Hi, we want a talking toy robot on wheels for preschool children, 40,000 a year. It leads the statues game: it hides its eyes behind its hands while it counts aloud, drops them, then calls out anyone who is still moving. Whoever creeps up and presses the top of its head wins. Between games it gets pushed around the floor. It speaks several languages and lives indoors, in the dry.

For our carton it may be 270 mm high, 215 mm wide and 170 mm deep at most, wherever the arms stand, and 800 g with batteries. It runs at 4.5 V on AA cells that parents change. The battery compartment follows EN IEC 62115: it opens only with a tool, and the screw stays with the door. The hands should get from chest to eyes within a second. Children will grab the arms and force them, so that must break nothing, and the arms must find their place again by themselves. A finger caught under a moving hand should feel 5 N at most. Head, arms and wheels must stand 70 N, the top of the head a 70 N press, and the underside 110 N. It will fall off tables. It mustn't topple on a 10 degree slope, facing up or down.

Our brand sells on looks: several bright colours that can't rub off, and no screws in view from the front. It will be built under contract by a toy maker that does most plastics and rubber moulding, printing, sewing, packing and electronics assembly, with suppliers for sheet metal, castings, springs, turned and headed parts, magnets and motors. Can you take it from here?

## Design

**What the game asks of the machine**

The arms swing 45 degrees, from chest to eyes, in under a second. An arm with its hub is estimated at 38 g. With all of it at the palm, 81 mm from the shoulder axis, that is 0.038 × 9.81 × 0.081 = 0.03 N m, or 0.06 N m for both. The child is the larger load: 70 N on a fingertip, 108 mm out, makes 7.6 N m.

**Decisions**

1. **One seam through both axes.** The body splits into a front and a rear shell on a plane that holds the wheel axis and the shoulder axis. Closing it traps axles and shoulder hubs without extra caps. All screws go in from behind or are covered.

2. **Lean back on a tail roller.** Two 76 mm wheels need a third support. The body leans back 23 degrees, which puts the shoulders 34 mm behind the axle, and a 14 mm roller touches the floor about 45.5 mm behind it. An upright body would put the head over the axle, ready to nod forward. A fixed skid would drag when pushed.

3. **Free wheels on stub axles.** The game needs no travel under power. Each wheel has a headed 5 mm steel axle in two bearings, the barrel's end wall and a bulkhead. A 70 N side pull at the tread gives 70 × 38 = 2,660 N mm, or about 217 MPa in 5 mm steel; 4 mm would see 423 MPa. A through axle would also cross the wires in the barrel.

4. **One motor, one shaft, two slip clutches.** The hands always play together, so two motors would only double the gears, switches and stall current. A rigid drive loses too: 7.6 N m at the output gear's 13.5 mm pitch radius is 560 N on a tooth. So each shoulder has a toothed clutch under a 10 N spring. Its teeth slope at 20 degrees. It slips at about 0.07 N m, and between 0.05 and 0.10 N m for friction of 0.1 to 0.3. That is above the arm's 0.03 N m. Grease wears off, and at a dry friction of 0.4 it slips at 0.18 N m; teeth at 30 degrees would take 0.46 N m, which is 6 N on a caught finger. The teeth are 30 degrees apart, less than the swing, so a displaced arm meets a stop in the body and clicks back into step.

5. **A worm, then three spur stages.** The ratio is 24 × 3 × 3 × 2.5 = 540.

| Shoulder shaft | Value |
|---|---|
| Needed for both arms | 0.06 N m |
| Running: 1 mN m × 540 × 25 % | 0.13 N m |
| Stalled: 4.5 mN m × 540 × 25 % | 0.6 N m |
| Speed: 6,000 rpm / 540 | 67 degrees a second |

   The worm's lead angle is about 5 degrees, so it holds the pose without a brake or current. A cam on the output gear presses a limit switch at −3 and at 42 degrees; hard stops follow at −5 and 44. If no switch answers, the controller stops the motor after two seconds.

6. **Arm pulls go into the body.** The shoulder hub's flange lies behind the body wall, so an outward pull misses the gearbox. A hexagon peg and one screw hold the arm. The screw's point bears on about 6 mm² of the peg: 70 / 6 = 12 MPa.

7. **Hollow one-piece arms.** Dome, limb and hand are blown in PP with a 2.3 mm wall. Two moulded halves would put a seam where children pull.

8. **A heat sensor above the hands.** A passive infrared sensor reacts to a moving warm body, which is all the game needs; a camera would also take pictures of children at home. Its 19 mm lens starts about 10 mm above the raised fingertips.

9. **The whole crown is the button.** It is 43 mm across and moves 2 mm. Two rails, each 32 mm long, guide it, so that a press at its edge still sinks the middle by half the stroke. The silicone key below closes after 0.6 mm. A single central guide would let an edge press tilt it.

10. **A braced head.** Two screws carry the head on lugs of the body, 35 N each when 70 N pulls straight at their height; a force higher up adds leverage. Each boss has one rib to the helmet's back and one to its side, for falls.

11. **Cells low and behind the axle.** Three AA cells give 4.5 V and keep weight on the roller. The door has three hooks and one sunk screw with a retaining washer, in a brass insert. Lips in front of each plus contact keep a reversed cell off it.

12. **All body wiring in the rear shell.** Board, speaker, drive and cells sit there, so the front closes with no wire attached. The cells' lead has the only plug of its size. Five wires reach the head through a channel beside the gearbox; none enters an arm or wheel.

**Making it, at 40,000 a year**

- Shells, helmet, face and wheels: injection-moulded ABS, coloured through. Body and helmet walls are 2.2 mm, with draft from the seam.
- Chest disc: translucent PC, lit from behind.
- Gears: moulded acetal and PA6 in turn, so that unlike plastics mesh. The three cluster gears are gated clear of their thrust faces.
- Clutches: acetal dog on PA6 sleeve and crown, greased.
- Key: pressed silicone with a conductive pill.
- Stub axles and roller pin: cold-headed steel, knurled.
- Cross shaft: hexagon bar with turned ends.
- Battery contacts: stamped steel strip, nickel plated; coil springs at the minus ends.
- Bought: 130-size motor, limit switches, slide switch, 36 mm speaker, sensor, lens, plugs, screws, gear pins and clips.

**Putting it together**

1. Press the worm on the motor; lay gears and motor in the case, grease them and close the lid with its switches.
2. Press one sleeve on the shaft, push the shaft through the output gear and press on the other sleeve; add springs, dogs, crowns, clips and hubs.
3. Build the wheels, screwed from their inner side.
4. Fit contacts, roller, speaker, drive, base plate, wheels and main board to the rear shell; plug in the leads.
5. Screw the chest disc to the front shell, and close the body with six screws.
6. Screw on the helmet's rear; add ears, key and button, then the front and face with four screws from behind.
7. Plug in the arms, and lock each through a hole behind the shoulder. The same screw releases an arm for service.
8. Fit cells and door; test sound, stroke, sensor and button.

**Check against the brief**

- Size: met, 245 × 193 × 151 mm of 270 × 215 × 170; the raised hands add nothing.
- Mass: about 680 g estimated, of 800 g; to be weighed.
- 4.5 V from AA cells: met, 3 × 1.5 V.
- Battery compartment: tool and captive screw are provided; the standard's tests are to be done.
- Hands up within a second: 45 / 67 = 0.7 s at rated speed; to be tested on tired cells.
- Caught finger: with the arm's own weight, (0.10 + 0.03) / 0.081 = 1.6 N along the palm's path when greased, (0.18 + 0.03) / 0.081 = 2.6 N when dry at a friction of 0.4, and more nearer the wrist or where the hand meets the finger at a slant: square to the palm, against the face, the lever is 37 mm, so 0.18 / 0.037 = 4.9 N dry, with no margin. The clutch needs plastics that stay slippery ungreased; to be tested with dry clutches too, since a friction just above 0.4 would already pass 5 N.
- Forced arms: they slip and return to step by design; to be tested, with dry clutches too, since above a friction of 0.36 the spring alone no longer slides the teeth home. Even greased, at a friction of 0.1, it turns them home with only 0.02 N m, less than the arm's 0.03 N m. So a hand pushed down from the eyes may hang low until the next swing to the chest, where the stop in the body brings it within 4 degrees of step. The arm's balance point must be worked out, and the arm made lighter if the torque still falls short; a stiffer spring would take a caught finger past 5 N when dry. Play lets them hang 3 degrees low. Against the body's stops no clutch helps: 7.6 N m at 19.5 mm is 390 N on their ribs until the hand lands on chest or face, which has to be calculated.
- 70 N on head, arms, wheels and button: to be tested. A sideways pull at a fingertip is the hard case, because the hub's bearings are only 15 mm apart: 70 × 108 / 15 = 504 N on each; wall, web and body screws must be sized for that. The blown wall under the locking screw also varies.
- 110 N underneath: eight ribs share it, 14 N each; to be tested.
- Table falls: to be tested.
- 10 degree slope: estimated to tip at 16 degrees forward and 13 backward; to be tested. Nothing brakes the wheels, so it will roll down.
- Colours, and no screws in front: met, with plastics coloured through and every screw behind or covered. The eyes aren't in the model yet; they need coloured inlays, not print that rubs off.
- Game and languages: controller, lamp and speech memory are planned for the board but not modelled yet; program and recordings are separate work.

Two more weak spots stay open. If a limit switch fails, the stalled motor puts 44 N on the third gear's pinion, close to what damp nylon bears; it needs wider teeth or a current limit. The roller cannot swivel, so it scuffs in tight turns; the buyer must say whether a castor should replace it.

design.py (build123d, millimetres) builds the pieces and their assembly, and ends with product, the parts list, where each made piece names the folder of its shop programs. Its other words: bodies: what moves as one, the first standing still; joins: how the copies of a body hold; joints: a tree, each at 0 in the pose drawn; holds_by: the pair that keeps a setting, or hand, or load; stops: copies that meet at the end of a range; couples: gears, screws, belts and cables; followers: pushed along until they touch; rolls: how it runs on the floor; springs: their two ends; cables: drawn only; order: each copy with the way it comes from, and how far; show: about six seconds of the product at work; along: threaded on before the wire is fixed; bends: pressed aside as the other moves; yearly: how many are made in a year; spec: the ratings, loads, sizes and flows of such a product; turn: leaves its place by turning; drives: what moves each axis; tools: tool points with their payload. Part 1 of 3:

FILE: design.py
import functools
import math
from bisect import bisect
from itertools import accumulate

from build123d import *


# ---- Mouldings
WALL = 2.2
DRAFT, SHUT_OFF = 0.6, 4  # on plastic, and where the mould's steel shuts on steel
CORNER, CORNER_BACK = WALL / 2, 1.5  # radii of an inside corner between two walls, and of a crease's hidden side
ROOT = 0.5  # radius at the root of a rib or boss
GATE_ROOM, GATE_D = 0.5, 1.3  # a gate's vestige stands this high at most, and a pin gate is this wide
LIP_HIGH, LIP_PLAY = 2.2, 0.1
SCREW_D, SCREW_LONG, PILOT, CLEAR, BOSS_D = 2.9, 9.5, 2.3, 3.2, 5.8
SMALL_D, SMALL_LONG, SMALL_PILOT, SMALL_CLEAR, SMALL_BOSS = 2.2, 6.5, 1.75, 2.4, 4.6
BOSS_GATE, SMALL_GATE = 2.2, 1.75  # from a boss's axis to the gate on its end
TOWER_BORE, TOWER_WALL, TOWER_FLOOR = 6.4, 1.3, 2

# ---- Skeleton. The body leans back on its tail roller; its seam runs through both axes.
WHEEL_R = 38
LEAN = 23
SHOULDER = 87  # from the wheel axis up the seam
HEAD_Y, HEAD_Z = 26, 175.5  # on the helmet's seam, at the height of the ears
NECK_Z = 113
ARM_LOW, ARM_HIGH = -3, 42  # the shaft, at its limit switches; the play of the keys lets the arms hang 3 degrees lower
SHAFT_STOPS = (-5, 44)  # its hard stops in the gearbox
ARM_STOPS = (-7, 44)  # the hands are then within a millimetre of chest or face, which take over a hard push

# ---- Body: origin between the wheels, y toward the back, z up the seam
BARREL_HALF, BARREL_EDGE, BARREL_FULL = 63, 1.5, 2.15
BARREL_TOP = 35
BARREL_BOTTOM = (28, 32)  # in the middle and at the ends
BARREL_FRONT = (37, 35)
BARREL_BACK = 34
TORSO_HALF, TORSO_FULL, TORSO_BLEND = 60, 2.4, 4
TORSO_ROWS = [(-6, 28), (7, 37), (20, 43), (33, 46.5), (46, 48.5), (59, 48.5), (72, 46.5), (85, 42)]  # height, depth
BACK, BACK_LOW, BACK_TOP, BACK_CORNER, BACK_EDGE = 46, -20, 95, 20, 8
YOKE_R, YOKE_HALF, YOKE_EDGE = 23.5, 75.7, 1.5
BADGE_Z, BADGE_SIZE, BADGE_PROUD, BADGE_EDGE = -10.3, (45, 22), 1.3, 0.9
BUMP_X, BUMP_Y, BUMP_Z, BUMP_R, BUMP_LONG, BUMP_FULL, BUMP_BLEND = 50, -31.5, -1, 7.6, 26, 2.7, 1.5
CHEST_Y, CHEST_Z, CHEST_TILT, CHEST_R, CHEST_CROWN, RIM_WIDE = -47.6, 32, 12, 19.6, 2, 3.2
CHEST_FLOOR, CHEST_WALL, CHEST_SCREW_X, LAMP_WINDOW = -41.5, 1.8, 12, 14
CHEST_GATE = (CHEST_SCREW_X + SMALL_GATE, CHEST_FLOOR, CHEST_Z)  # on the end of the disc's boss
PLATE_HALF, PLATE_Y = 33, (-19, 17)
PLATE_TOP, PLATE_TAB_Z, PLATE_TAB_HALF = -19, (-23, -21), 11
PLATE_RAIL_Y, PROP_X, PROP_HIGH = 14, (-24, -8, 8, 24), 10
BODY_SCREWS = [(s * x, z, y) for s in (1, -1) for x, z, y in ((39, -11, -11), (42, 56, -20), (36, 101, -3))]  # x, z, y of the joint
BULKHEAD_X, BULKHEAD_TOP, GUSSET_Z, RIB = 49.5, 14, 6, 1.3
NECK_HALF, NECK_Y, NECK_CORNER = 18, (-26, 26.5), 12
LUG_X, LUG_Y, LUG_Z, LUG_FOOT, LUG_WIDE, LUG_GUSSET = 50, (38.5, 41.5), 149, 139.5, 16, 1.8  # the helmet's lugs, in the product's frame
WEB_X, TIE_X, TIE_Y, TIE_Z = 59.5, 21, -13, 57
CREASE_Y, CREASE_Z, TIE_BULGE = -17, 73, 9  # where deck and shoulder meet, the ties swell

# ---- Battery well for three IEC LR6 cells, speaker, switch and tail roller, all
CELL_D, CELL_LONG, CELL_PITCH = 14.3, 50.3, 15
WELL_Z, WELL_FLOOR, WELL_WALL, DOOR_T = 23, 28.8, 1.8, 2
CELL_Y = WELL_FLOOR + CELL_D / 2
STRIP, FOLD_R, PIP_D, PIP_HIGH = 0.3, 0.8, 2, 1
CONTACT_WIDE, CONTACT_HIGH, TAG_WIDE, TAG_FOOT = 11, 12.5, 3, 3
CONTACT_LIP, CONTACT_WINDOW = 2, 8  # the lips stand proud of the pip, so that only a cell's plus cap reaches it
COIL_D, COIL_WIRE, COIL_TURNS, COIL_LONG, COIL_FREE = 5.3, 0.6, 6, 7.7, 10.7
TAG_KNEE = WELL_WALL + 0.04 - FOLD_R
TAG_LONG = TAG_KNEE + math.pi / 2 * (FOLD_R + STRIP / 2) + TAG_FOOT
WELL_HALF = (CELL_LONG + COIL_LONG + PIP_HIGH) / 2 + STRIP
WELL_HIGH = 3 * CELL_PITCH + 0.6
SCOOP_X, SCOOP_Z, SCOOP_R, SIGN_X = 19.5, -4, 7.5, 10
DOOR_X, DOOR_HIGH, DOOR_SCREW_X = (-37, 42), 52, 37
HOOK_Z, HOOK_WIDE, HOOK_REACH = (WELL_Z - 16, WELL_Z, WELL_Z + 16), 12, 3.5
DOOR_RIBS = [(WELL_Z + s * z, deep) for s in (1, -1) for z, deep in ((CELL_PITCH / 2, 5), (WELL_HIGH / 2 - 0.9, 4))]  # height, depth
CUP_D, CUP_DEEP, KEEPER_T, INSERT_D, INSERT_LONG = 9, 2.4, 0.5, 4, 5
INSERT_Y = BACK - CUP_DEEP - DOOR_T - KEEPER_T
SPEAKER_Z, SPEAKER_D, SPEAKER_T, SPEAKER_SEAT, CLAMP_X, CLAMP_T = 69, 36, 4.8, 0.8, 24, 2
PAD_D, PAD_T, CLAMP_Z = 14, 2, SPEAKER_T + 1.35
SPEAKER_Y, SPEAKER_TAGS = BACK - WALL - SPEAKER_SEAT, [(-3, 12, 3.6), (3, 12, 3.6)]
SWITCH_FLOOR, SWITCH_Z, SWITCH_PITCH, SWITCH_TRAVEL, SWITCH_PLATE, SWITCH_TALL = -22.5, -15.5, 15, 3, 0.5, 8.5
ROLLER_R, ROLLER_WIDE, ROLLER_Y, FORK_T, FORK_HIGH, FORK_HALF = 7, 8, 54, 3.5, 10, 7.9
ROLLER_PIN, ROLLER_PIN_HEAD, ROLLER_PIN_LONG = 3, (5, 1.2), 15.5
ROLLER_Z = (ROLLER_R - WHEEL_R + ROLLER_Y * math.sin(math.radians(LEAN))) / math.cos(math.radians(LEAN))

# ---- Head: origin between the ears, y toward the back. Each profile: greatest size, at height, run-out below, fullness above
CROWN_Z, HEAD_LOW = 65.3, -72
HEAD_SIDE = (76.5, -22.5, 58, 2.55)
HEAD_FRONT = (52.4, -36.5, 52, 2.58)
HEAD_BACK = (50, -18, 84, 2.45)
HEAD_FULL = {-1: 2.6, 1: 2.05}
FACE_HALF, FACE_HIGH, FACE_Z, FACE_FULL = 64, 44.4, -9.8, (3.15, 2.75)
FACE_T, LEDGE_IN, LEDGE_OUT, LEDGE_T, LEDGE_EDGE = 2.5, 4, 2, 1.9, 0.5
HEAD_SCREWS = [(s * x, z, y) for s in (1, -1) for x, z, y in ((36, -20, -27), (42, 20, -20))]
BRACE_SLOPE, BRACE_BACK = 45, 0.5  # ribs on the two bosses that carry the head, set back from their ends
FACE_GATE = (HEAD_SCREWS[1][0] - BOSS_GATE, HEAD_SCREWS[1][2], HEAD_SCREWS[1][1])  # on the end of an upper boss
EAR_X, EAR_Y, EAR_TILT, EAR_R, EAR_DISH, EAR_BLEND = 79.6, -2, 6, 16.6, 2.5, 3
EAR_FLANK = [(17.7, 0), (22.8, -5.3), (27.5, -15)]  # radius, depth
EAR_FLANGE, EAR_GROOVE = 1.6, (-2.9, -4.3)
LENS_Y, LENS_Z, LENS_R, FUNNEL_TILT = -26, 44.2, 9.6, 30
FUNNEL_R, FUNNEL_FLOOR, FUNNEL_FLARE, FUNNEL_BLEND = 9.4, 3.8, 32, 3.5
SENSOR_Y, SENSOR_SCREW_X, SENSOR_BOARD = -21.3, 16, (40, 20)
BUTTON_R, BUTTON_RIM_Z, BUTTON_HIGH, BUTTON_SKIRT = 21.3, 61.8, 8, 4
BUTTON_TAB_Z, BUTTON_TAB_HALF, BUTTON_TRAVEL, HANGER_X = (52, 54), 16, 2, 24.5
KEY_BOARD_Z, KEY_BOARD, KEY_TAB_HALF, DOME_HIGH, DOME_PEG_X = 43.4, (56, 20), 7, 7.5, 7.5
PILL_D, PILL_T, PILL_GAP, DOME_SQUEEZE = 4, 0.5, 0.9, 0.3

# ---- Arms: origin in the shoulder dome; the mould opens along z, which leans back by ARM_TILT
DOME_X, DOME_R, DOME_EDGE, ARM_TILT = 76, 20.7, 2.5, 15
ARM_ROWS = [(10, -3.5, -2.5, 9.2), (10.2, -13.5, -9, 9.3), (10, -24.5, -14.5, 9.3), (7, -37, -17.5, 9.3), (2, -49.5, -19, 9.1), (-4, -61, -19, 8.8),
            (-12, -70.5, -18.5, 8.3), (-21, -76.5, -18, 7)]  # x, y, z along the product's axes, radius
ARM_WALL, PEG_AF, PEG_LONG, PEG_EDGE, PEG_ROOT, ARM_SCREW_X = 2.3, 19, 15.5, 3, 1, 66
BLOW_D, BLOW_X = 7, 4.2  # the trimmed stub that it is blown through, behind the dome
JOURNAL_D, FLANGE_R, FLANGE_X, STOP_R, STOP_T, ARM_SCREW_R = 26, 16, (70, 73.2), 19.5, 8, 15.5  # the shoulder hub
HAND_AT, HAND_PITCH, HAND_ROLL = (42.2, -45.2, 102.1), 51, 7
PALM, WRIST_BLEND, KNUCKLE_BLEND = (27.5, 22, 11.8), 4, 1.5
FINGERS = [(23.5, -19.5, -45, 7.7, 6.8), (-2.8, -32.7, -103, 8.1, 7.4), (-23.7, -22.2, -137, 8.1, 7), (-34, -2.2, -169, 7.1, 8)]  # tip x, y, heading, radius at tip and root

# ---- Wheels: z along the axle, outward from the inner face
WHEEL_X = BARREL_HALF + 0.4
DISC_R, DISC_T, TYRE_RIBS, RIB_DEEP = 36.4, 3.3, 72, 1
TYRE = [(36.8, DISC_T), (WHEEL_R, 7.5), (35.6, 13.6), (30.4, 19)]  # radius, height
CONE = [(30, TYRE[-1][1]), (27, 23), (23, 26.4)]
CAP_R, CAP_FLAT, CAP_DISH = 22.1, 16.5, 3.5
WHEEL_SCREW_R, WHEEL_JOINT = 12, 9
CAP_GATE = (WHEEL_SCREW_R - BOSS_GATE, 0, WHEEL_JOINT)  # on the end of the cap's boss
AXLE_D, AXLE_HEAD, AXLE_LONG, AXLE_GRIP, AXLE_X = 5, (8, 2), 30, 9.5, BULKHEAD_X - 1
AXLE_SEAT = AXLE_X + AXLE_LONG - WHEEL_X

# ---- Gearbox: x toward the back, y up the seam, z along the shafts, all
FINE, COARSE, BACKLASH, WORM_BACKLASH = 0.5, 0.6, 0.1, 0.22
WORM_D, WORM_LONG, WORM_TEETH, PINION_TEETH, WHEEL_TEETH, LAST_TEETH, OUTPUT_TEETH = 7, 10, 24, 16, 48, 18, 45
THIRD_AT = SHOULDER - COARSE * (LAST_TEETH + OUTPUT_TEETH) / 2
SECOND_AT = THIRD_AT - FINE * (PINION_TEETH + WHEEL_TEETH) / 2
FIRST_AT = SECOND_AT - FINE * (PINION_TEETH + WHEEL_TEETH) / 2
MOTOR_X, MOTOR_FACE = (WORM_D + COARSE * WORM_TEETH) / 2, FIRST_AT - 8.5
MOTOR_LONG, MOTOR_FLAT, TAG_X, TAG_END = 25, 0.7, 6.3, 30.5
PIN_D, PIN_LONG, GEAR_HALF = 2, 22, 7.9
OUTPUT_Z = (-7.7, -2.1)
GATE_R, HUB_GATE_R = 3.8, 3.3  # the cluster gears are gated outside the pads that their hubs run on, the output gear on its hub's end
CASE_HALF, CASE_BACK, CASE_WALL, PAD = 9, 24.5, 1.6, 8.1
CASE_OUTLINE = [(-11, MOTOR_FACE - 26.7), (CASE_BACK, MOTOR_FACE - 26.7), (CASE_BACK, 93), (10, 104.5), (-10, 104.5), (-23, 93), (-23, 62), (-11, 38)]
CASE_SCREWS, CASE_DOWELS, CASE_SCREW_LONG = [(-17.3, 89), (17.3, 89), (18.3, 36), (-5.6, 15.5)], [(-16, 61), (17.5, 60)], 16
MOUNT_X, MOUNT_Z, MOUNT_Y = 24, (WELL_Z, 56), (15.5, 18)
CHANNEL_AT = (-14, 80)
CAM_R, CAM_T, CAM_MIDDLE, LIMIT_X, LIMIT_TOP, LIMIT_Z = 12.5, 2.4, (ARM_LOW + ARM_HIGH) / 2, 12.9, 79.3, (2.8, 8.6)
LIMIT_BODY, LIMIT_TALL, LIMIT_PITCH, LIMIT_HOLE = 6.5, 10, 5.08, (3.25, -5)  # ultra-subminiature case
PLUNGER_X, PLUNGER_HIGH, PLUNGER_TRAVEL = 2.6, 2.5, 2
SHAFT_AF, SHAFT_HEX, SHAFT_END, SHAFT_D, SHAFT_PLAY, SHAFT_LEAD, HUB_D, HUB_HALF = 5, 46, 60, 4, 0.04, 0.5, 9, 14
GROOVE_X, GROOVE_D, GROOVE_WIDE = 57.6, 3.2, 0.65  # for a DIN 6799 clip
CLUTCH_X, CLUTCH_R, CLUTCH_TEETH, TOOTH_WIDE, TOOTH_FLANK, KEY_AF, DOG_LONG, DOG_BORE = 47, 11, 12, 3.3, 20, 9, 12, 11.6
SLEEVE_D, SLEEVE_END, SPLINES, SPLINE_R, SPLINE_WIDE, SPLINE_PLAY = 9, SHAFT_HEX + 1.5, 4, 7, 2, 0.1
SPRING_D, SPRING_WIRE, SPRING_COILS, SPRING_PRELOAD, SPRING_X = 17.4, 1.2, 6, 12, HUB_HALF + 2
SPRING_LONG = CLUTCH_X - DOG_LONG - SPRING_X

# ---- Main board, on four posts of the body's rear, in front of the gearbox
BOARD_T, MAIN_Y, MAIN_Z, MAIN_BOARD, MAIN_HOLES, POST_Y, POST_BORE = 1.6, -18, WELL_Z, (62, 46), (38, 37), -11, 5.4
SOCKET_X, LOOP_X = 26.5, 34
SOCKETS = {"Battery": (2, -SOCKET_X - 0.7, -9), "Motor": (2, SOCKET_X, -9), "Speaker": (2, SOCKET_X, -1), "Limit": (4, SOCKET_X, 9), "Sensor": (3, -SOCKET_X, 9), "Button": (2, -SOCKET_X, -1)}  # ways, x, y
SOCKET_PITCH, SOCKET_HIGH, SENSOR_SOCKET, KEY_SOCKET = 2, 8, (0, 6.8), (-16.5, 0)  # JST PH, mated
XH_PITCH, XH_HIGH, XH_HALF, XH_SIDES, XH_WALL = 2.5, 9.8, 3.7, (-3.4, 2.35), 0.8  # JST XH, mated: the cells' plug is too large for any other socket

# ---- Frames
BODY = Pos(0, 0, WHEEL_R) * Rot(-LEAN, 0, 0)
HEAD = Pos(0, HEAD_Y, HEAD_Z)
GEARS = BODY * Plane.YZ.location
AXIS = BODY * Pos(0, 0, SHOULDER) * Rot(LEAN - ARM_TILT, 0, 0)
HAND = Pos(HAND_AT) * Rot(-HAND_PITCH, 0, 0) * Rot(0, -HAND_ROLL, 0)
SIDES = (1, -1)
ARMS = [AXIS * Pos(s * DOME_X, 0, 0) for s in SIDES]
EARS = [Pos(s * EAR_X, EAR_Y, 0) * Rot(0, s * (90 - EAR_TILT), 0) for s in SIDES]
CHEST = Pos(0, CHEST_Y, CHEST_Z) * Rot(90 + CHEST_TILT, 0, 0)
BACKWARD, FORWARD = Rot(-90, 0, 0), Rot(90, 0, 0)
INSERT = Pos(DOOR_SCREW_X, INSERT_Y, WELL_Z) * BACKWARD
MAIN = BODY * Pos(0, MAIN_Y, MAIN_Z) * FORWARD
SENSOR = HEAD * Pos(0, SENSOR_Y, LENS_Z) * BACKWARD
KEY = HEAD * Pos(0, 0, KEY_BOARD_Z)
FRONT, REAR = -1, 1
CUT, KEEP = Mode.SUBTRACT, Mode.INTERSECT


def tan(degrees):
    return math.tan(math.radians(degrees))


def rod(d, start, end, draft=DRAFT):
    """A round boss or hole, d across at start, that widens toward end by its draft."""
    start, end = Vector(start), Vector(end)
    plane, long = Plane(start, z_dir=end - start), (end - start).length
    return Solid.make_cone(d / 2, d / 2 + long * tan(draft), long, plane) if draft else Solid.make_cylinder(d / 2, long, plane)


def slab(xs, ys, zs, along="y", draft=0):
    """A rib or pocket between these limits, which hold at the first limit along that axis; toward the second it widens by its draft."""
    spans, k = (xs, ys, zs), "xyz".index(along)
    start, end = spans[k]
    a, b = (abs(spans[(k + i) % 3][1] - spans[(k + i) % 3][0]) for i in (1, 2))
    way, across = (Vector([float(i == j % 3) for i in range(3)]) for j in (k, k + 1))
    way *= math.copysign(1, end - start)
    foot = Vector([start if i == k else sum(spans[i]) / 2 for i in range(3)])
    plane, grow = Plane(foot, x_dir=across, z_dir=across.cross(way)), abs(end - start) * tan(draft)
    return Solid.make_wedge(a, abs(end - start), b, -grow, -grow, a + grow, b + grow, Plane(plane.from_local_coords((-a / 2, 0, -b / 2)), plane.x_dir, plane.z_dir))


def around(middle, half):
    return middle - half, middle + half


def arch(centre, across, deep, full, lean=1.2):
    """Half a superellipse, shut by its chord on the seam; it leaves the seam at the angle lean, for draft."""
    centre, across, deep = Vector(centre), Vector(across), Vector(deep)
    pinch = deep.length * tan(lean) / across.length
    fine = []
    for k in range(401):
        c, s = math.cos(k * math.pi / 400), math.sin(k * math.pi / 400)
        r = (abs(c) ** full + abs(s) ** full) ** (-1 / full)
        fine.append(centre + across * (c * r * (1 - pinch * s * r)) + deep * (s * r))
    run = [0, *accumulate((q - p).length for p, q in zip(fine, fine[1:]))]
    spots = [(bisect(run, s := run[-1] * k / 16) - 1, s) for k in range(1, 16)]
    points = [fine[0], *(fine[i] + (fine[i + 1] - fine[i]) * ((s - run[i]) / (run[i + 1] - run[i])) for i, s in spots), fine[-1]]
    ways = [(deep * way - across * pinch).normalized() * (run[-1] / 16) for way in (1, -1)]
    return Wire([Edge.make_spline(points, ways, parameters=list(range(17)), scale=False), Edge.make_line(points[-1], points[0])])


def capsule(tip_r, root_r, long):
    """A round-ended finger that points along +x, its tip's centre at the origin."""
    taper = math.asin((root_r - tip_r) / long)
    s, c = math.sin(taper), math.cos(taper)
    with BuildPart() as finger:
        with BuildSketch(Plane.XZ):
            with BuildLine():
                RadiusArc((tip_r, 0), (tip_r * s, tip_r * c), -tip_r)
                Line((tip_r * s, tip_r * c), (root_r * s - long, root_r * c))
                RadiusArc((root_r * s - long, root_r * c), (-long - root_r, 0), -root_r)
                Line((-long - root_r, 0), (tip_r, 0))
            make_face()
        revolve(axis=Axis.X)
    return finger.part


def turned(*corners):
    """A body of revolution about z; a third number rounds that corner of its profile."""
    with BuildPart() as part:
        with BuildSketch(Plane.XZ) as profile:
            Polygon(*(c[:2] for c in corners), align=None)
            for r, z, *radius in corners:
                if radius:
                    fillet(profile.vertices().sort_by_distance((r, z, 0))[0], radius[0])
        revolve(axis=Axis.Z)
    return part.part


def hexagon(af, start, end, draft=DRAFT):
    """A hexagon along z, af across its flats at start, with corners on x."""
    with BuildPart() as part:
        with BuildSketch(Plane.XY.offset(start)):
            RegularPolygon(af / 2, 6, major_radius=False)
        extrude(amount=end - start, taper=-draft)
    return part.part


def wall_at(skin, x, z, side):
    """Where a line along the pull meets that skin."""
    return side * max(side * point.Y for point, _ in skin.find_intersection_points(Axis((x, 0, z), (0, 1, 0))))


def boss(skin, x, z, top, side, d=BOSS_D, hole=PILOT):
    """A screw boss on a shell's inside, and its pilot, cored down to the wall."""
    return rod(d, (x, top, z), (x, side * 60, z)), pilot(hole, (x, top, z), (x, wall_at(skin, x, z, side) - side * 0.3, z))


def tower(x, z, joint, mouth):
    """The well that a screw is driven down from behind: its outside, and its bores."""
    outside = rod(TOWER_BORE + 2 * TOWER_WALL, (x, joint, z), (x, mouth, z))
    return outside, [rod(TOWER_BORE, (x, joint + TOWER_FLOOR, z), (x, mouth + 1, z)), rod(CLEAR, (x, joint - 1, z), (x, joint + 3, z), 0)]


def pilot(d, mouth, floor):
    """The cored hole of a thread-forming screw, with its lead-in."""
    mouth, way = Vector(mouth), (Vector(floor) - Vector(mouth)).normalized()
    return rod(d + 0.08, mouth - way * 0.5, floor, -0.55) + rod(d + 1, mouth - way * 0.2, mouth + way * 0.6, -40)


def gate_pocket(at, way):
    """Takes the vestige of the pin gate that points this way from the piece seated here."""
    at, way = Vector(at), Vector(way)
    return rod(GATE_D + 0.8, at + way * GATE_ROOM, at - way * 0.2)


# ---------------------------------------------------------------- skins; w is the depth under the outside

def head_row(z, w):
    """Height, half width and depth to front and back of the helmet's section at z."""
    sizes = []
    for size, at, run_out, full in (HEAD_SIDE, HEAD_FRONT, HEAD_BACK):
        share = (1 - ((z - at) / (CROWN_Z - at)) ** full) ** (1 / full) if z > at else math.sqrt(1 - ((at - z) / run_out) ** 2)
        sizes.append((size - w) * share)
    middle = HEAD_SIDE[1]
    return z - w * (z - middle) / (CROWN_Z - middle), *sizes


def head_heights(count=26):
    """Heights at even steps up the helmet's side."""
    fine = [CROWN_Z - 0.15 - (CROWN_Z - 0.15 - HEAD_LOW) * (1 - k / 600) ** 2.5 for k in range(601)]
    rows = [head_row(z, 0) for z in fine]
    run = [0, *accumulate(math.hypot(q[0] - p[0], q[1] - p[1]) for p, q in zip(rows, rows[1:]))]
    return [fine[min(bisect(run, run[-1] * k / (count - 1)), 600)] if k else fine[0] for k in range(count)]


@functools.cache
def head_skin(side, w=0):
    rows = [head_row(z, w) for z in head_heights()]
    return Solid.make_loft([arch((0, 0, z), (half, 0, 0), (0, -front if side == FRONT else back, 0), HEAD_FULL[side], 1.2 * (HEAD_SIDE[0] / half) ** 1.3)
                            for z, half, front, back in rows])


def head_rim(w):
    """The helmet's outline on its seam."""
    rows = [head_row(z, w) for z in head_heights()]
    right, left = ([(s * half, 0, z) for z, half, *_ in rows] for s in SIDES)
    return Face(Wire([Edge.make_spline(right), Edge.make_line(right[-1], left[-1]), Edge.make_spline(left[::-1]), Edge.make_line(left[0], right[0])]))


def face_window(grow, draft):
    """The face's outline, drawn through the front of the helmet; a positive draft widens it forward."""
    sections = []
    for y in (1, -60):
        more, points = grow + (-y - 35) * tan(draft), []
        for k in range(40):
            c, s = math.cos(k * math.pi / 20), math.sin(k * math.pi / 20)
            full = FACE_FULL[s < 0]
            r = (abs(c) ** full + abs(s) ** full) ** (-1 / full)
            points.append(((FACE_HALF + more) * c * r, y, FACE_Z + (FACE_HIGH + more) * s * r))
        sections.append(Wire([Edge.make_spline(points, periodic=True, parameters=list(range(41)))]))
    return Solid.make_loft(sections, ruled=True)


def barrel_size(sizes, x):
    return sizes[0] + (sizes[1] - sizes[0]) * (x / BARREL_HALF) ** 2


def end_faces(half, side):
    """All between two end faces, which close in by their draft from the seam."""
    return slab((-half, half), (0, side * 70), (-60, 140), draft=-DRAFT)


@functools.cache
def barrel(side, w=0):
    sections = []
    for x in range(-66, 67, 22):
        bottom, deep = barrel_size(BARREL_BOTTOM, x), barrel_size(BARREL_FRONT, x) if side == FRONT else BARREL_BACK
        sections.append(arch((x, 0, (BARREL_TOP - bottom) / 2), (0, 0, (BARREL_TOP + bottom) / 2 - w), (0, side * (deep - w), 0), BARREL_FULL))
    return Solid.make_loft(sections) & end_faces(BARREL_HALF - w, side)


def end_edges(part, half):
    """The curved edges of the two end faces."""
    return [e for e in part.edges() if min(abs((e @ t).X) for t in (0, 0.5, 1)) > half - 1 and abs((e @ 0.5).Y) > 5]


def off_seam(edges):
    return [e for e in edges if abs((e @ 0.5).Y) > 1]


@functools.cache
def torso(side, w=0):
    if side == FRONT:
        rows = TORSO_ROWS
        slopes = [(rows[min(k + 1, len(rows) - 1)][1] - rows[max(k - 1, 0)][1]) / (rows[min(k + 1, len(rows) - 1)][0] - rows[max(k - 1, 0)][0]) for k in range(len(rows))]
        chest = Solid.make_loft([arch((0, 0, z), (TORSO_HALF - w, 0, 0), (0, w * math.hypot(1, slope) - deep, 0), TORSO_FULL) for (z, deep), slope in zip(rows, slopes)])
        chest = (chest - slab((-99, 99), (-99, 99), (NECK_Z - w, 200)).moved(BODY.inverse())).solid()
        deck = chest.faces().filter_by(GeomType.PLANE).sort_by(Axis.Z)[-1]
        return chest.fillet(CORNER, off_seam(deck.edges())) if w == WALL else chest
    with BuildPart() as back:
        add(slab((w - TORSO_HALF, TORSO_HALF - w), (0, BACK - w), (BACK_LOW + w, BACK_TOP - w), draft=-1.2))
        fillet(back.edges().filter_by(Axis.Z).group_by(Axis.Y)[-1], BACK_CORNER - w)
        fillet([e for e in back.edges() if abs((e @ 0).Z - (e @ 1).Z) < 5 and (e @ 0.5).Y > 1], BACK_EDGE - w)
    return back.part


@functools.cache
def body_skin(side, w=0):
    drum, yoke = barrel(side, w), rod(2 * (YOKE_R - w), (-80, 0, SHOULDER), (80, 0, SHOULDER), 0) & end_faces(YOKE_HALF - w, side)
    crease = {0: CORNER, WALL: CORNER_BACK}.get(w)
    if crease:
        drum = drum.solid().fillet(CORNER if w else BARREL_EDGE, end_edges(drum, BARREL_HALF - w))
        yoke = yoke.solid().fillet(CORNER if w else YOKE_EDGE, end_edges(yoke, YOKE_HALF - w))
    with BuildPart() as skin:
        add(drum)
        add(torso(side, w))
        if side == FRONT and not w:
            fillet([e for e in skin.edges() if 5 < (e @ 0.5).Z < BARREL_TOP and abs((e @ 0.5).X) < TORSO_HALF and (e @ 0.5).Y < -1], TORSO_BLEND)
        if side == REAR and crease:
            fillet(off_seam(skin.edges(Select.NEW)), crease)
        add(yoke)
        if crease:
            fillet(off_seam(skin.edges(Select.NEW)), crease)
        if side == FRONT:
            bump = Face(arch((0, 0, 0), (0, 0, BUMP_LONG / 2 - w), (0, BUMP_R - w, 0), BUMP_FULL, 0))
            with Locations(*[(s * BUMP_X, BUMP_Y, BUMP_Z) for s in SIDES]):
                add(Solid.revolve(bump, 360, Axis.Z))
            if not w:
                fillet(skin.edges(Select.NEW), BUMP_BLEND)
    return skin.part


def body_rim(w):
    """The body's outline on its seam."""
    half = [(BARREL_HALF - w, w - barrel_size(BARREL_BOTTOM, BARREL_HALF - w)), (BARREL_HALF - w, BARREL_TOP - w), (TORSO_HALF - w, BARREL_TOP - w),
            (TORSO_HALF - w, SHOULDER - YOKE_R + w), (YOKE_HALF - w, SHOULDER - YOKE_R + w), (YOKE_HALF - w, SHOULDER + YOKE_R - w)]
    with BuildSketch(Plane.XZ) as rim:
        with BuildLine():
            line = Polyline(*half, *[(-x, z) for x, z in half[::-1]])
            ThreePointArc(line @ 1, (0, w - BARREL_BOTTOM[0]), line @ 0)
        make_face()
        fillet([v for v in rim.vertices() if abs(v.X) < TORSO_HALF], CORNER_BACK)
    return rim.sketch.face()


def lip(rim):
    """The tongue on a front shell's seam."""
    return Solid.extrude(rim(WALL / 2 + LIP_PLAY / 2), (0, LIP_HIGH, 0)) - Solid.extrude(rim(WALL - 0.1), (0, LIP_HIGH, 0))


def rebate(rim):
    """Its room in the rear shell."""
    return Solid.extrude(rim(WALL / 2 - LIP_PLAY), (0, LIP_HIGH + 0.2, 0))


def hand_skin(w):
    with BuildPart() as skin:
        add(Solid.make_sphere(1).rotate(Axis.Z, 90).transform_geometry(Matrix([[(size - w) * (i == k) for k in range(4)] for i, size in enumerate(PALM)])))
        for x, y, heading, tip_r, root_r in FINGERS:
            with Locations(Pos(x, y) * Rot(0, 0, heading)):
                add(capsule(tip_r - w, root_r - w, 19))
        fillet([e for e in skin.faces().sort_by(SortBy.AREA)[-1].edges() if any(e in f.edges() for f in skin.faces().filter_by(GeomType.CONE))], KNUCKLE_BLEND + w)
    return skin.part


def limb(w):
    path = Edge.make_spline([r[:3] for r in ARM_ROWS], parameters=list(range(len(ARM_ROWS))))
    sections = []
    for *at, r in ARM_ROWS:
        way = path.tangent_at(Vector(at))
        sections.append(Wire.make_circle(r - w, Plane(at, x_dir=way.cross(way.cross(Vector(0, 0, 1))), z_dir=way)))
    return Solid.make_loft(sections).rotate(Axis.X, ARM_TILT)


def peg(w, long):
    """A rounded hexagon, PEG_AF across at the dome, that tapers along -z."""
    with BuildPart() as part:
        with BuildSketch(Plane.XY.offset(5)) as section:
            RegularPolygon(PEG_AF / 2 - w + 5 * tan(DRAFT), 6, major_radius=False)
            fillet(section.vertices(), PEG_EDGE + 1 - w)
        extrude(amount=-5 - long, taper=DRAFT)
    return part.part


def shoulder_dome(w):
    """Its base is a shallow cone, for draft."""
    plug = peg(w, PEG_LONG - w)
    with BuildPart() as dome:
        with BuildSketch() as profile:
            Circle(DOME_R - w)
            Polygon((w - 0.3, 0), (30, 0), (30, 30), (w - 0.3 + 30 * tan(1.5), 30), align=None, mode=KEEP)
            fillet(profile.vertices().sort_by(Axis.Y)[-1], DOME_EDGE - w / 2)
        revolve(axis=Axis.X)
        add(plug.fillet(PEG_EDGE - w, plug.edges().group_by(Axis.Z)[0]).moved(Plane.YZ.location))
        fillet(dome.edges(Select.NEW), PEG_ROOT + w)
    return dome.part


def armpit(w):
    """The facet that runs down from the dome's widest line into the limb, so that the arm leaves its mould."""
    (x, y0, z0, r), (_, y1, z1, _) = ARM_ROWS[1:3]
    with BuildPart() as facet:
        with BuildSketch(Plane.XY.offset(-1)) as outline:
            Circle(DOME_R + 0.1 - w)
            with Locations((x - r - 0.4 + w, -4)):
                Rectangle(2 * (r + 0.1 - w), 30, align=(Align.MIN, Align.MAX), mode=KEEP)
            fillet(outline.vertices().sort_by(Axis.Y)[0], DOME_EDGE - w / 2)
        extrude(amount=-30)
        split(bisect_by=Plane(Rot(ARM_TILT, 0, 0) * Plane((0, y0, z0), z_dir=(0, z1 - z0, y0 - y1)).location))
    return facet.part


@functools.cache
def arm_skin(w=0):
    with BuildPart() as skin:
        add(hand_skin(w).moved(ARMS[0].inverse() * HAND))
        add(limb(w))
        fillet(skin.edges(Select.NEW), WRIST_BLEND + w)
        add(shoulder_dome(w))
        add(armpit(w))
        add(rod(BLOW_D - 2 * w, (BLOW_X, DOME_R - 6, 0), (BLOW_X, DOME_R + w, 0), 0))
    return skin.part


# ---------------------------------------------------------------- head

def deck_room(grow=0):
    return slab((-120, 120), (-47, 9), (-99, NECK_Z - HEAD_Z + GATE_ROOM + grow), draft=DRAFT)


def helmet_seat(side, grow=0):
    """What the body takes out of the helmet: the shoulders, and the deck in front or the top of the back behind."""
    axis, r = (HEAD.inverse() * AXIS).position, YOKE_R + 0.25 + grow
    shoulders = rod(2 * r, axis - (110, 0, 0), axis + (110, 0, 0), 0)
    if side == FRONT:
        with BuildPart() as seat:
            add([shoulders, deck_room(grow)])
            add(slab((-105, 105), (-50, 5), (-110, 0)), mode=KEEP)
            fillet(seat.edges().filter_by(Axis.X).sort_by_distance((0, axis.Y - r, axis.Z))[0], CORNER - grow)  # clears the body's rounded crease
        return [seat.part]
    back = slab((-110, 110), (-30, 80), (40, BACK_TOP + 0.85 + grow), draft=-1.2).moved(HEAD.inverse() * BODY)
    nape = slab((-40, 40), (45, 30), (-99, NECK_Z - HEAD_Z - 0.4 + grow), draft=DRAFT)  # a flat for the gate
    return [shoulders, back, nape, slab((-90, 90), (axis.Y, -9), (axis.Z - 20, axis.Z + r + 0.02), draft=DRAFT)]


def ear_seat(grow=0):
    """Bore and groove for an ear disc, and the hollow behind them. The groove clears the gate on the disc's flange."""
    r, groove, (top, floor) = EAR_R + 0.15 + grow, EAR_R + EAR_FLANGE + GATE_ROOM + grow, EAR_GROOVE
    return turned((0, 25), (r, 25), (r, top + 0.1), (groove, top + 0.05), (groove, floor - 0.12), (r - 0.8, floor - 0.17), (r - 0.8, floor - 1.5),
                  (r + 3.8, floor - 1.7), (r + 9, -18), (0, -18))


def button_hole(grow=0):
    return rod(2 * (BUTTON_R + 0.25 + grow), (0, 0, BUTTON_TAB_Z[0] - 3), (0, 0, 90), 0)


def helmet(side):
    """What the two halves of the helmet share: shell, ears and the ribs that carry the button."""
    with BuildPart() as ear:
        with BuildSketch(Plane.XZ):
            with BuildLine():
                ThreePointArc(*EAR_FLANK)
                Polyline(EAR_FLANK[-1], (0, EAR_FLANK[-1][1]), (0, 0), EAR_FLANK[0])
            make_face()
        revolve(axis=Axis.Z)
    room = head_skin(side, WALL)
    if side == FRONT:
        with BuildPart() as inside:
            add(room)
            add(face_window(LEDGE_OUT, 1) - head_skin(FRONT, WALL + LEDGE_T), mode=CUT)
            fillet(inside.edges().sort_by(SortBy.LENGTH)[-2:], LEDGE_EDGE)  # both edges of the step behind the face's ledge
        room = inside.part
    with BuildPart() as shell:
        add(head_skin(side))
        add([ear.part.moved(at) & slab((-99, 99), (0, side * 99), (-99, 99)) for at in EARS])
        fillet([e for e in shell.faces().sort_by(SortBy.AREA)[-1].edges() if abs((e @ 0.5).Z) < EAR_R and abs((e @ 0.5).Y) > EAR_R], EAR_BLEND)
        add(room, mode=CUT)
        for s in SIDES:
            hanger = slab(around(s * HANGER_X, RIB / 2), (0, side * 50), (KEY_BOARD_Z - 2.5, 80), draft=DRAFT) & head_skin(side, WALL / 2)
            add(hanger - [slab((-40, 40), (side * (BUTTON_TAB_HALF + 1), -side), (BUTTON_TAB_Z[0] - BUTTON_TRAVEL, BUTTON_TAB_Z[1] + 0.02), draft=DRAFT),
                          slab((-40, 40), (side * (KEY_TAB_HALF + 0.15), -side), (KEY_BOARD_Z, KEY_BOARD_Z + BOARD_T + 0.2), draft=DRAFT)])
        if side == FRONT:
            add(lip(head_rim) - slab((-99, 99), (-1, 5), around(0, EAR_FLANK[1][0] + 2)))
        else:
            add(rebate(head_rim), mode=CUT)
        add([ear_seat().moved(at) for at in EARS], mode=CUT)
        for cutter in helmet_seat(side):
            add(cutter, mode=CUT)
    return shell.part


def funnel(grow=0):
    """The hollow in the forehead that the lens looks out of."""
    return rod(2 * (FUNNEL_R + grow / 2), (0, 0, FUNNEL_FLOOR - grow), (0, 0, 16), FUNNEL_FLARE).moved(Pos(0, LENS_Y, LENS_Z) * Rot(90 - FUNNEL_TILT, 0, 0))


def lens_seat(grow=0):
    r = LENS_R + 0.1 + grow
    with BuildPart() as seat:
        with BuildSketch(Plane.XZ):
            with BuildLine():
                RadiusArc((0, -r), (r, 0), -r)
                Polyline((r, 0), (r + 0.2, 10), (0, 10), (0, -r))
            make_face()
        revolve(axis=Axis.Z)
    return seat.part.moved(Pos(0, LENS_Y, LENS_Z) * BACKWARD)


def make_helmet_front():
    bosses, pilots = zip(*[boss(head_skin(FRONT, WALL), s * SENSOR_SCREW_X, LENS_Z, SENSOR_Y, FRONT, SMALL_BOSS, SMALL_PILOT) for s in SIDES])
    with BuildPart() as shell:
        add(helmet(FRONT))
        add(rod(2 * LENS_R + 5.6, (0, SENSOR_Y - 1, LENS_Z + 1.2), (0, -50, LENS_Z + 1.2)) & head_skin(FRONT, WALL / 2))  # behind the funnel
        add([b & head_skin(FRONT, WALL / 2) for b in (funnel(1.8), *bosses)])
        add(face_window(0.15, 1) - head_skin(FRONT, FACE_T + 0.05), mode=CUT)
        add(face_window(-LEDGE_IN, 1), mode=CUT)
        add(funnel(), mode=CUT)
        fillet(shell.edges(Select.NEW).sort_by(SortBy.LENGTH)[-1], FUNNEL_BLEND)
        add([lens_seat(), button_hole(), *pilots], mode=CUT)
    return shell.part


def boss_braces(s):
    """The head hangs on two bosses alone: an upright rib ties each to the helmet's back, and a level one to its side"""
    x, y, z = s * LUG_X, LUG_Y[1] - HEAD_Y + BRACE_BACK, LUG_Z - HEAD_Z
    back = HEAD_BACK[0]
    upright = slab(around(x, RIB / 2), (y, back), around(z, back), draft=DRAFT) & rod(BOSS_D - 1, (x, y, z), (x, back, z), BRACE_SLOPE)
    return [upright, slab((x, s * HEAD_SIDE[0]), (y, back), around(z, RIB / 2), draft=DRAFT)]


def make_helmet_rear():
    towers, bores = zip(*[tower(x, z, y, 60) for x, z, y in HEAD_SCREWS])
    bosses, pilots = zip(*[boss(head_skin(REAR, WALL), s * LUG_X, LUG_Z - HEAD_Z, LUG_Y[1] - HEAD_Y, REAR) for s in SIDES])
    inside = head_skin(REAR, WALL / 2) + slab((-60, 60), (-40, 1), (-40, 30))
    with BuildPart() as shell:
        add(helmet(REAR))
        add([post & inside for post in towers + bosses])
        add([rib & head_skin(REAR, WALL / 2) for s in SIDES for rib in boss_braces(s)])
        add([button_hole(), *pilots, *(bore for pair in bores for bore in pair), gate_pocket(FACE_GATE, (0, 1, 0))], mode=CUT)
    return shell.part


def make_face_panel():
    """Lies in the helmet's rebate; the four head screws draw it home."""
    bosses, pilots = zip(*[boss(head_skin(FRONT, FACE_T), x, z, y, FRONT) for x, z, y in HEAD_SCREWS])
    with BuildPart() as panel:
        add(head_skin(FRONT))
        add(head_skin(FRONT, FACE_T), mode=CUT)
        add(face_window(0, 1), mode=KEEP)
        add([b & head_skin(FRONT, WALL / 2) for b in bosses])
        add(pilots, mode=CUT)
    return panel.part


def button_dome(w=0):
    r = (BUTTON_R ** 2 + BUTTON_HIGH ** 2) / (2 * BUTTON_HIGH)
    return Solid.make_sphere(r - w).moved(Pos(0, 0, BUTTON_RIM_Z + BUTTON_HIGH - r)) & rod(2 * (BUTTON_R - w), (0, 0, BUTTON_TAB_Z[0]), (0, 0, 80), -DRAFT)


def skirt_notches():
    """They shorten the button's skirt in front and behind"""
    return [slab((-40, 40), (s * (BUTTON_TAB_HALF + 0.5), s * 40), (BUTTON_RIM_Z - BUTTON_SKIRT, BUTTON_TAB_Z[0] - 0.5), "z", SHUT_OFF) for s in SIDES]


def make_top_button():
    """Two long rails run in the helmet's ribs: pressed at its very edge, the button still sinks by half its travel in the middle"""
    stem_end = KEY_BOARD_Z + BOARD_T + DOME_HIGH - DOME_SQUEEZE
    with BuildPart() as button:
        add(button_dome())
        add(slab(around(0, HANGER_X + 2.5), around(0, BUTTON_TAB_HALF), BUTTON_TAB_Z))
        add(button_dome(WALL), mode=CUT)
        add(skirt_notches(), mode=CUT)
        for wide in ((2.3, 0.6), (0.6, 2.3)):  # stem
            add(slab(around(0, wide[0]), around(0, wide[1]), (stem_end, BUTTON_RIM_Z + BUTTON_HIGH - 1), "z", DRAFT))
    return button.part


def make_ear_disc():
    top, floor = EAR_GROOVE
    return turned((0, -EAR_DISH), (EAR_R - 3, -EAR_DISH, 1), (EAR_R - 0.6, 0), (EAR_R - 0.05, 0), (EAR_R, top), (EAR_R + EAR_FLANGE, top), (EAR_R + EAR_FLANGE, floor), (0, floor))


def make_contact_dome():
    """Silicone key: it returns the button, and presses its carbon pill on the board's pads after 0.6 mm and about 3 N; its plunger takes the rest of the stroke"""
    with BuildPart() as dome:
        add(turned((0, PILL_GAP + PILL_T), (2.4, PILL_GAP + PILL_T), (2.5, 3.4), (3, 3.4), (5.2, 0.8), (5.3, 0), (9.2, 0), (9.2, 1.2), (5.95, 1.2), (3.5, 4.05), (3.3, DOME_HIGH), (0, DOME_HIGH)))
        add(slab((-0.6, 0.6), (4, 10), (-1, 0.3)), mode=CUT)  # air vent
        with Locations(*[(s * DOME_PEG_X, 0, 0) for s in SIDES]):
            add(turned((0, 0.5), (0.9, 0.5), (0.9, -BOARD_T), (1.25, -BOARD_T), (0.6, -BOARD_T - 1.8), (0, -BOARD_T - 1.8)))
    return dome.part


# ---------------------------------------------------------------- body

def plate_opening(side, grow=0):
    return slab(around(0, PLATE_HALF + 0.15 + grow), (PLATE_Y[side > 0] + side * (0.15 + grow), -side * 4), (-45, -17), draft=DRAFT)


def neck_opening(side, grow=0):
    """Under the helmet, for the gearbox and the head's wires"""
    slot = slab(around(0, NECK_HALF + grow), (NECK_Y[side > 0] + side * grow, -side * 4), (65, 150), draft=SHUT_OFF)
    return slot.fillet(NECK_CORNER + grow, slot.edges().filter_by(Axis.Z).group_by(Axis.Y)[-(side > 0)])


def bearing_holes(grow=0):
    return [rod(d + grow, (s * (x - 3), 0, z), (s * 100, 0, z), 0) for s in SIDES for d, x, z in ((AXLE_D + 0.25, BULKHEAD_X, 0), (JOURNAL_D + 0.3, WEB_X, SHOULDER))]


def bearing_ribs(side):
    """Second bearings for the stub axles and the arms"""
    slot = slab((-70, 70), (side * (PLATE_TAB_HALF + 0.2), -side), (PLATE_TAB_Z[0], PLATE_TAB_Z[1] + 0.2), draft=DRAFT)
    bulkheads = [slab(around(s * BULKHEAD_X, RIB / 2), (0, side * 55), (-45, BULKHEAD_TOP), draft=DRAFT) - slot for s in SIDES]
    gussets = [slab((s * BULKHEAD_X, s * BARREL_HALF), (0, side * 55), around(t * GUSSET_Z, RIB / 2), draft=DRAFT) for s in SIDES for t in SIDES]
    yoke = rod(2 * YOKE_R - 1.5 * WALL, (-80, 0, SHOULDER), (80, 0, SHOULDER), 0)
    return bulkheads + gussets + [slab(around(s * WEB_X, RIB / 2), (0, side * 30), around(SHOULDER, 30), draft=DRAFT) & yoke for s in SIDES]


def arm_stops(side):
    """Ribs in the shoulder that the hub's lugs meet at the ends of the swing; a displaced arm ratchets back into step against them"""
    ribs = []
    for angle, way in zip(ARM_STOPS, SIDES):
        _, y, z = (Rot(LEAN - ARM_TILT - angle, 0, 0) * Pos(0, STOP_R, way * STOP_T / 2)).position
        zs = [SHOULDER + side * (z + way * t) for t in (0.05, 1.65)]
        ribs += [slab((s * WEB_X, s * (YOKE_HALF - 1)), (side * (y - 3), side * 25), zs, draft=DRAFT) for s in SIDES]
    return [rib & body_skin(side, WALL / 2) for rib in ribs]


def plate_props(side):
    """Ribs over the opening, on which the base plate's two rails bear"""
    foot = PLATE_TAB_Z[1] + 0.1
    return [slab(around(x, RIB / 2), (side * (PLATE_RAIL_Y - 2.5), side * (BACK - WALL + 0.1)), (foot, foot + PROP_HIGH), draft=DRAFT) & body_skin(side, WALL / 2) for x in PROP_X]


def hollow(side, *groups):
    """The inside of a body shell, less the groups of ribs and bosses that stand in it, with their roots rounded."""
    with BuildPart() as room:
        add(body_skin(side, WALL))
        split(bisect_by=Plane.YZ)
        for features in groups:
            add(features, mode=CUT)
            fillet([e for e in off_seam(room.edges(Select.NEW)) if (e @ 0.5).X > 0.1], ROOT)
        mirror(about=Plane.YZ)
    return room.part


def chest_cup():
    """The wall round the chest disc's pocket, as it stands into the body."""
    cup = rod(2 * CHEST_R + 4, (0, CHEST_FLOOR + CHEST_WALL, CHEST_Z), (0, -60, CHEST_Z))
    return cup.fillet(1.5 * CHEST_WALL, cup.faces().sort_by(Axis.Y)[-1].edges())


def chest_pocket(grow=0):
    pocket = rod(2 * (CHEST_R + 0.15 + grow), (0, CHEST_FLOOR + grow, CHEST_Z), (0, -60, CHEST_Z), 1)
    return pocket.fillet(CHEST_WALL / 2, pocket.faces().sort_by(Axis.Y)[-1].edges())


def helmet_lug(s):
    return slab(around(s * LUG_X, LUG_WIDE / 2), LUG_Y, (LUG_FOOT, LUG_Z + 6)).moved(BODY.inverse())


def lug_gusset(x):
    """Braces a lug forward onto the shoulder"""
    sections = [Wire.make_polygon([(x - half, y, LUG_FOOT), (x + half, y, LUG_FOOT), (x + half, y, top), (x - half, y, top)])
                for y, top, half in ((LUG_Y[0] + 0.5, LUG_Z + 5, LUG_GUSSET / 2), (LUG_Y[0] - 11.5, LUG_FOOT + 0.3, LUG_GUSSET / 2 - 0.2))]
    return Solid.make_loft(sections, ruled=True).moved(BODY.inverse())


def lug_hole(s):
    """Cored along the pull, so higher than the screw, whose wide head covers it."""
    at = (BODY.inverse() * Pos(s * LUG_X, sum(LUG_Y) / 2, LUG_Z)).position
    with BuildPart() as hole:
        with BuildSketch(Plane(at, x_dir=(1, 0, 0), z_dir=(0, 1, 0))):
            SlotOverall(CLEAR + 1, CLEAR, rotation=90)
        extrude(amount=4, both=True)
    return hole.part


def shoulder_ribs():
    """They tie each shoulder to the chest, and back the wall under the helmet's lugs"""
    outline = slab((-40, 40), (TIE_Y, -55), (TIE_Z, SHOULDER + YOKE_R), draft=DRAFT) + rod(2 * TIE_BULGE, (-30, CREASE_Y, CREASE_Z), (30, CREASE_Y, CREASE_Z), 0)
    ties = [slab(around(s * TIE_X, RIB / 2), (CREASE_Y + TIE_BULGE + 1, -60), (0, 120), draft=DRAFT) & outline for s in SIDES]
    return ties + [slab(around(s * (LUG_X - LUG_WIDE / 2 + 1.5), RIB / 2), (-0.5, -25), (SHOULDER + CLUTCH_R + 3, SHOULDER + YOKE_R), draft=DRAFT) for s in SIDES]

def make_body_front():
    bosses, pilots = zip(*[boss(body_skin(FRONT, WALL), x, z, y, FRONT) for x, z, y in BODY_SCREWS])
    props = plate_props(FRONT)
    with BuildPart() as shell:
        add(body_skin(FRONT))
        with BuildSketch(Plane.XZ.offset(15)) as oval:
            with Locations((0, BADGE_Z)):
                Ellipse(BADGE_SIZE[0] / 2, BADGE_SIZE[1] / 2)
        badge = (extrude(oval.sketch, 40, mode=Mode.PRIVATE) & barrel(FRONT).moved(Pos(0, -BADGE_PROUD, -BADGE_PROUD / 4))).solid()
        add(badge.fillet(BADGE_EDGE, badge.faces().sort_by(Axis.Y)[0].edges()))
        add(turned((0, 0.3), (CHEST_R + RIM_WIDE - 0.3, 0.3, 2), (CHEST_R + RIM_WIDE + 2, -8), (0, -8)).moved(CHEST))
        add([helmet_lug(s) for s in SIDES])
        add([lug_gusset(s * LUG_X + t * (LUG_WIDE / 2 - LUG_GUSSET)) for s in SIDES for t in SIDES])
        add(hollow(FRONT, chest_cup(), bearing_ribs(FRONT), shoulder_ribs(), bosses, props), mode=CUT)
        add(arm_stops(FRONT))
        add(lip(body_rim) - [slab((-99, 99), (-1, 5), around(z, d / 2 + 0.6)) for z, d in ((0, AXLE_D), (SHOULDER, JOURNAL_D))])
        add([chest_pocket(), gate_pocket(CHEST_GATE, (0, 1, 0)), *pilots], mode=CUT)
        for x, d in ((0, LAMP_WINDOW), (CHEST_SCREW_X, SMALL_CLEAR), (-CHEST_SCREW_X, SMALL_CLEAR)):
            add(rod(d, (x, CHEST_FLOOR - 1, CHEST_Z), (x, CHEST_FLOOR + 4, CHEST_Z), 0), mode=CUT)
        add([lug_hole(s) for s in SIDES], mode=CUT)
        add([plate_opening(FRONT), neck_opening(FRONT), *bearing_holes()], mode=CUT)
        add(props)
    return shell.part


def door_outline(grow=0):
    with BuildSketch(Plane.XZ.offset(DOOR_T - BACK)) as outline:
        with Locations((sum(DOOR_X) / 2, WELL_Z)):
            RectangleRounded(DOOR_X[1] - DOOR_X[0] + 2 * grow, DOOR_HIGH + 2 * grow, 3 + grow)
        with Locations((SCOOP_X, SCOOP_Z)):
            Circle(SCOOP_R + 2 + grow)
    return outline.sketch.face()


def scoop(grow=0):
    """Room for a fingertip beside the lowest cell's plus end."""
    with BuildPart() as room:
        with BuildSketch(Plane.XZ.offset(grow - WELL_FLOOR)):
            with Locations((SCOOP_X, SCOOP_Z + 3)):
                SlotCenterToCenter(6, 2 * (SCOOP_R + grow), rotation=90)
        extrude(amount=WELL_FLOOR - grow - BACK + 1, taper=-DRAFT)
    return room.part


def well_room():
    with BuildPart() as room:
        add(slab(around(0, WELL_HALF - CONTACT_LIP), (WELL_FLOOR, BACK), around(WELL_Z, WELL_HIGH / 2), draft=DRAFT))
        fillet(room.edges().sort_by(Axis.Y)[:8], WELL_WALL / 2)
        finger = scoop().solid()
        add(finger.fillet(WELL_WALL / 2, finger.faces().sort_by(Axis.Y)[0].edges()))
    return room.part


def well_outside():
    """The well and the door's seat, as they stand into the body."""
    with BuildPart() as well:
        add(slab(around(0, WELL_HALF + WELL_WALL), (WELL_FLOOR - WELL_WALL, BACK - 1), around(WELL_Z, WELL_HIGH / 2 + WELL_WALL), draft=DRAFT))
        fillet(well.edges().sort_by(Axis.Y)[:8], CORNER_BACK)
        finger = scoop(WELL_WALL).solid()
        add(finger.fillet(CORNER_BACK, finger.faces().sort_by(Axis.Y)[0].edges()))
        add(Solid.extrude(door_outline(1.8).moved(Pos(0, -WELL_WALL, 0)), (0, 6, 0)))
        fillet(well.faces().filter_by(Plane.XZ).sort_by(Axis.Y)[1].inner_wires().edges(), WELL_WALL / 2)
    return well.part


CONTACTS = [(1, -CELL_PITCH, 1), (1, CELL_PITCH / 2, 2), (-1, -CELL_PITCH / 2, 2), (-1, CELL_PITCH, 1)]  # end of the well, height in it, cells


CELLS = [(WELL_Z + k * CELL_PITCH, plus) for k, plus in ((-1, 1), (0, -1), (1, 1))]  # height, and the end that its plus points to
MAIN_POSTS = [(s * MAIN_HOLES[0] / 2, MAIN_Z + t * MAIN_HOLES[1] / 2) for s in SIDES for t in SIDES]


def contact_wide(cells):
    return CONTACT_WIDE + (cells - 1) * CELL_PITCH


def polarity_signs():
    """Sunk in the well's floor, under each cell."""
    ys = (WELL_FLOOR - 0.4, WELL_FLOOR + 1)
    return [slab(around(s * plus * SIGN_X, wide), ys, around(z, high)) for z, plus in CELLS for s, wide, high in ((1, 3, 0.6), (1, 0.6, 3), (-1, 3, 0.6))]


def make_body_rear():
    """Battery well, speaker seat, posts for gearbox and main board"""
    room, back, props = body_skin(REAR, WALL), BACK - WALL, plate_props(REAR)
    towers, bores = zip(*[tower(x, z, y, 50) for x, z, y in BODY_SCREWS])
    posts = [boss(room, s * MOUNT_X, MOUNT_Z[1], MOUNT_Y[1], REAR) for s in SIDES]
    posts += [boss(room, s * CLAMP_X, SPEAKER_Z, SPEAKER_Y - CLAMP_Z, REAR, SMALL_BOSS, SMALL_PILOT) for s in SIDES]
    bosses, pilots = zip(*posts)
    r = SPEAKER_D / 2 + 0.15
    speaker_seat = turned((r - 1.7, -0.5), (r + 1.4, -0.5), (r + 1.3, 3), (r + 0.1, 3), (r, SPEAKER_SEAT), (r - 1.7, SPEAKER_SEAT)).moved(Pos(0, back, SPEAKER_Z) * FORWARD)
    with BuildPart() as shell:
        add(body_skin(REAR))
        for s in SIDES:
            cheek = slab((s * (FORK_HALF - FORK_T), s * FORK_HALF), (ROLLER_Y + FORK_HIGH / 2, BACK - 5), around(ROLLER_Z, FORK_HIGH / 2), draft=DRAFT)
            add(cheek.fillet(4.5, cheek.edges().filter_by(Axis.X).group_by(Axis.Y)[-1]))
            fillet(shell.edges(Select.NEW), ROOT)
        add(hollow(REAR, bearing_ribs(REAR), [*towers, *bosses, speaker_seat], props), mode=CUT)
        add([well_outside() & body_skin(REAR, WALL / 2), *arm_stops(REAR)])
        add([tower(x, z, y, 0)[0] for x, z, y in BODY_SCREWS])  # where they stand past the seam
        add(rebate(body_rim) - Solid.extrude(body_rim(WALL + ROOT + 0.2), (0, 3, 0)), mode=CUT)
        add(turned((0, -8.5), (INSERT_D, -8.5), (INSERT_D + 0.1, -WELL_WALL, ROOT), (CUP_D / 2 + 1.8, -WELL_WALL), (CUP_D / 2 + 1.9, 1.5), (0, 1.5)).moved(INSERT))
        add(slab((WELL_HALF + 1, DOOR_SCREW_X), (INSERT_Y - 8.4, INSERT_Y), around(WELL_Z, 3), draft=DRAFT))
        for s in SIDES:
            at = s * MOUNT_X, MOUNT_Y[1], MOUNT_Z[0]
            add(rod(BOSS_D, at, (at[0], WELL_FLOOR - 1, at[2])))
            fillet(shell.edges(Select.NEW), ROOT)
            add(pilot(PILOT, at, (at[0], WELL_FLOOR - WELL_WALL - 0.2, at[2])), mode=CUT)
        for x, z in MAIN_POSTS:  # hollow, cored from the well
            add([rod(POST_BORE + 2 * TOWER_WALL, (x, POST_Y, z), (x, WELL_FLOOR - 1, z)), rod(SMALL_BOSS, (x, MAIN_Y, z), (x, POST_Y + 0.5, z))])
            fillet(shell.edges(Select.NEW), ROOT)
            add([rod(POST_BORE, (x, POST_Y + TOWER_FLOOR, z), (x, WELL_FLOOR + 1, z)), pilot(SMALL_PILOT, (x, MAIN_Y, z), (x, POST_Y, z))], mode=CUT)
        add(Solid.extrude(door_outline(0.2), (0, 5, 0)), mode=CUT)
        add(slab((DOOR_X[1], DOOR_X[1] + 0.2 + GATE_ROOM), (BACK - DOOR_T, BACK + 1), around(HOOK_Z[-1], 2)), mode=CUT)  # clears the door's gate
        add([well_room(), *polarity_signs()], mode=CUT)
        for s, z, cells in CONTACTS:  # a slot for each plate, and a slit for its tag
            add(slab((s * (WELL_HALF - 0.9), s * WELL_HALF), (WELL_FLOOR, BACK), around(WELL_Z + z, contact_wide(cells) / 2 + 0.1), draft=DRAFT), mode=CUT)
            add(slab((s * (WELL_HALF - 1), s * WELL_HALF), (WELL_FLOOR - 3, WELL_FLOOR), around(WELL_Z + z, TAG_WIDE / 2 + 0.15)), mode=CUT)
        add([slab((s * (WELL_HALF - 3), s * (WELL_HALF - 0.5)), (WELL_FLOOR, BACK), around(z, CONTACT_WINDOW / 2), draft=DRAFT) for s in SIDES for z, _ in CELLS], mode=CUT)
        for z in HOOK_Z:
            add(slab((DOOR_X[0] - HOOK_REACH - 1, -WELL_HALF - WELL_WALL - 0.6), (back - 4, back - 0.02), around(z, HOOK_WIDE / 2 + 0.2)), mode=CUT)
            add(slab((DOOR_X[0] - 0.2, -WELL_HALF - WELL_WALL - 0.6), (back - 1, BACK), around(z, HOOK_WIDE / 2 + 0.2)), mode=CUT)
        for s in SIDES:
            add(rod(ROLLER_PIN - 0.05, (0, ROLLER_Y, ROLLER_Z), (s * 12, ROLLER_Y, ROLLER_Z), 0), mode=CUT)
        add([rod(CUP_D + 0.5, (0, 0, 0), (0, 0, 6)).moved(INSERT), rod(INSERT_D, (0, 0, 1), (0, 0, -INSERT_LONG - 2), 0).moved(INSERT)], mode=CUT)
        grille = [(4.5 * ring * math.cos(a := 2 * math.pi * k / max(6 * ring, 1)), SPEAKER_Z + 4.5 * ring * math.sin(a)) for ring in range(4) for k in range(max(6 * ring, 1))]
        add([rod(2, (x, back - 1, z), (x, BACK + 1, z), 0) for x, z in grille], mode=CUT)
        add([*pilots, *(bore for pair in bores for bore in pair)], mode=CUT)
        with Locations(*[(s * ARM_SCREW_X, 0, SHOULDER + (YOKE_R - WALL / 2) * tan(LEAN - ARM_TILT)) for s in SIDES]):  # for the screws that lock the arms in
            add(rod(TOWER_BORE, (0, YOKE_R - 5, 0), (0, YOKE_R + 1, 0), 0), mode=CUT)
        add([plate_opening(REAR), neck_opening(REAR), *bearing_holes()], mode=CUT)
        add(props)
    return shell.part
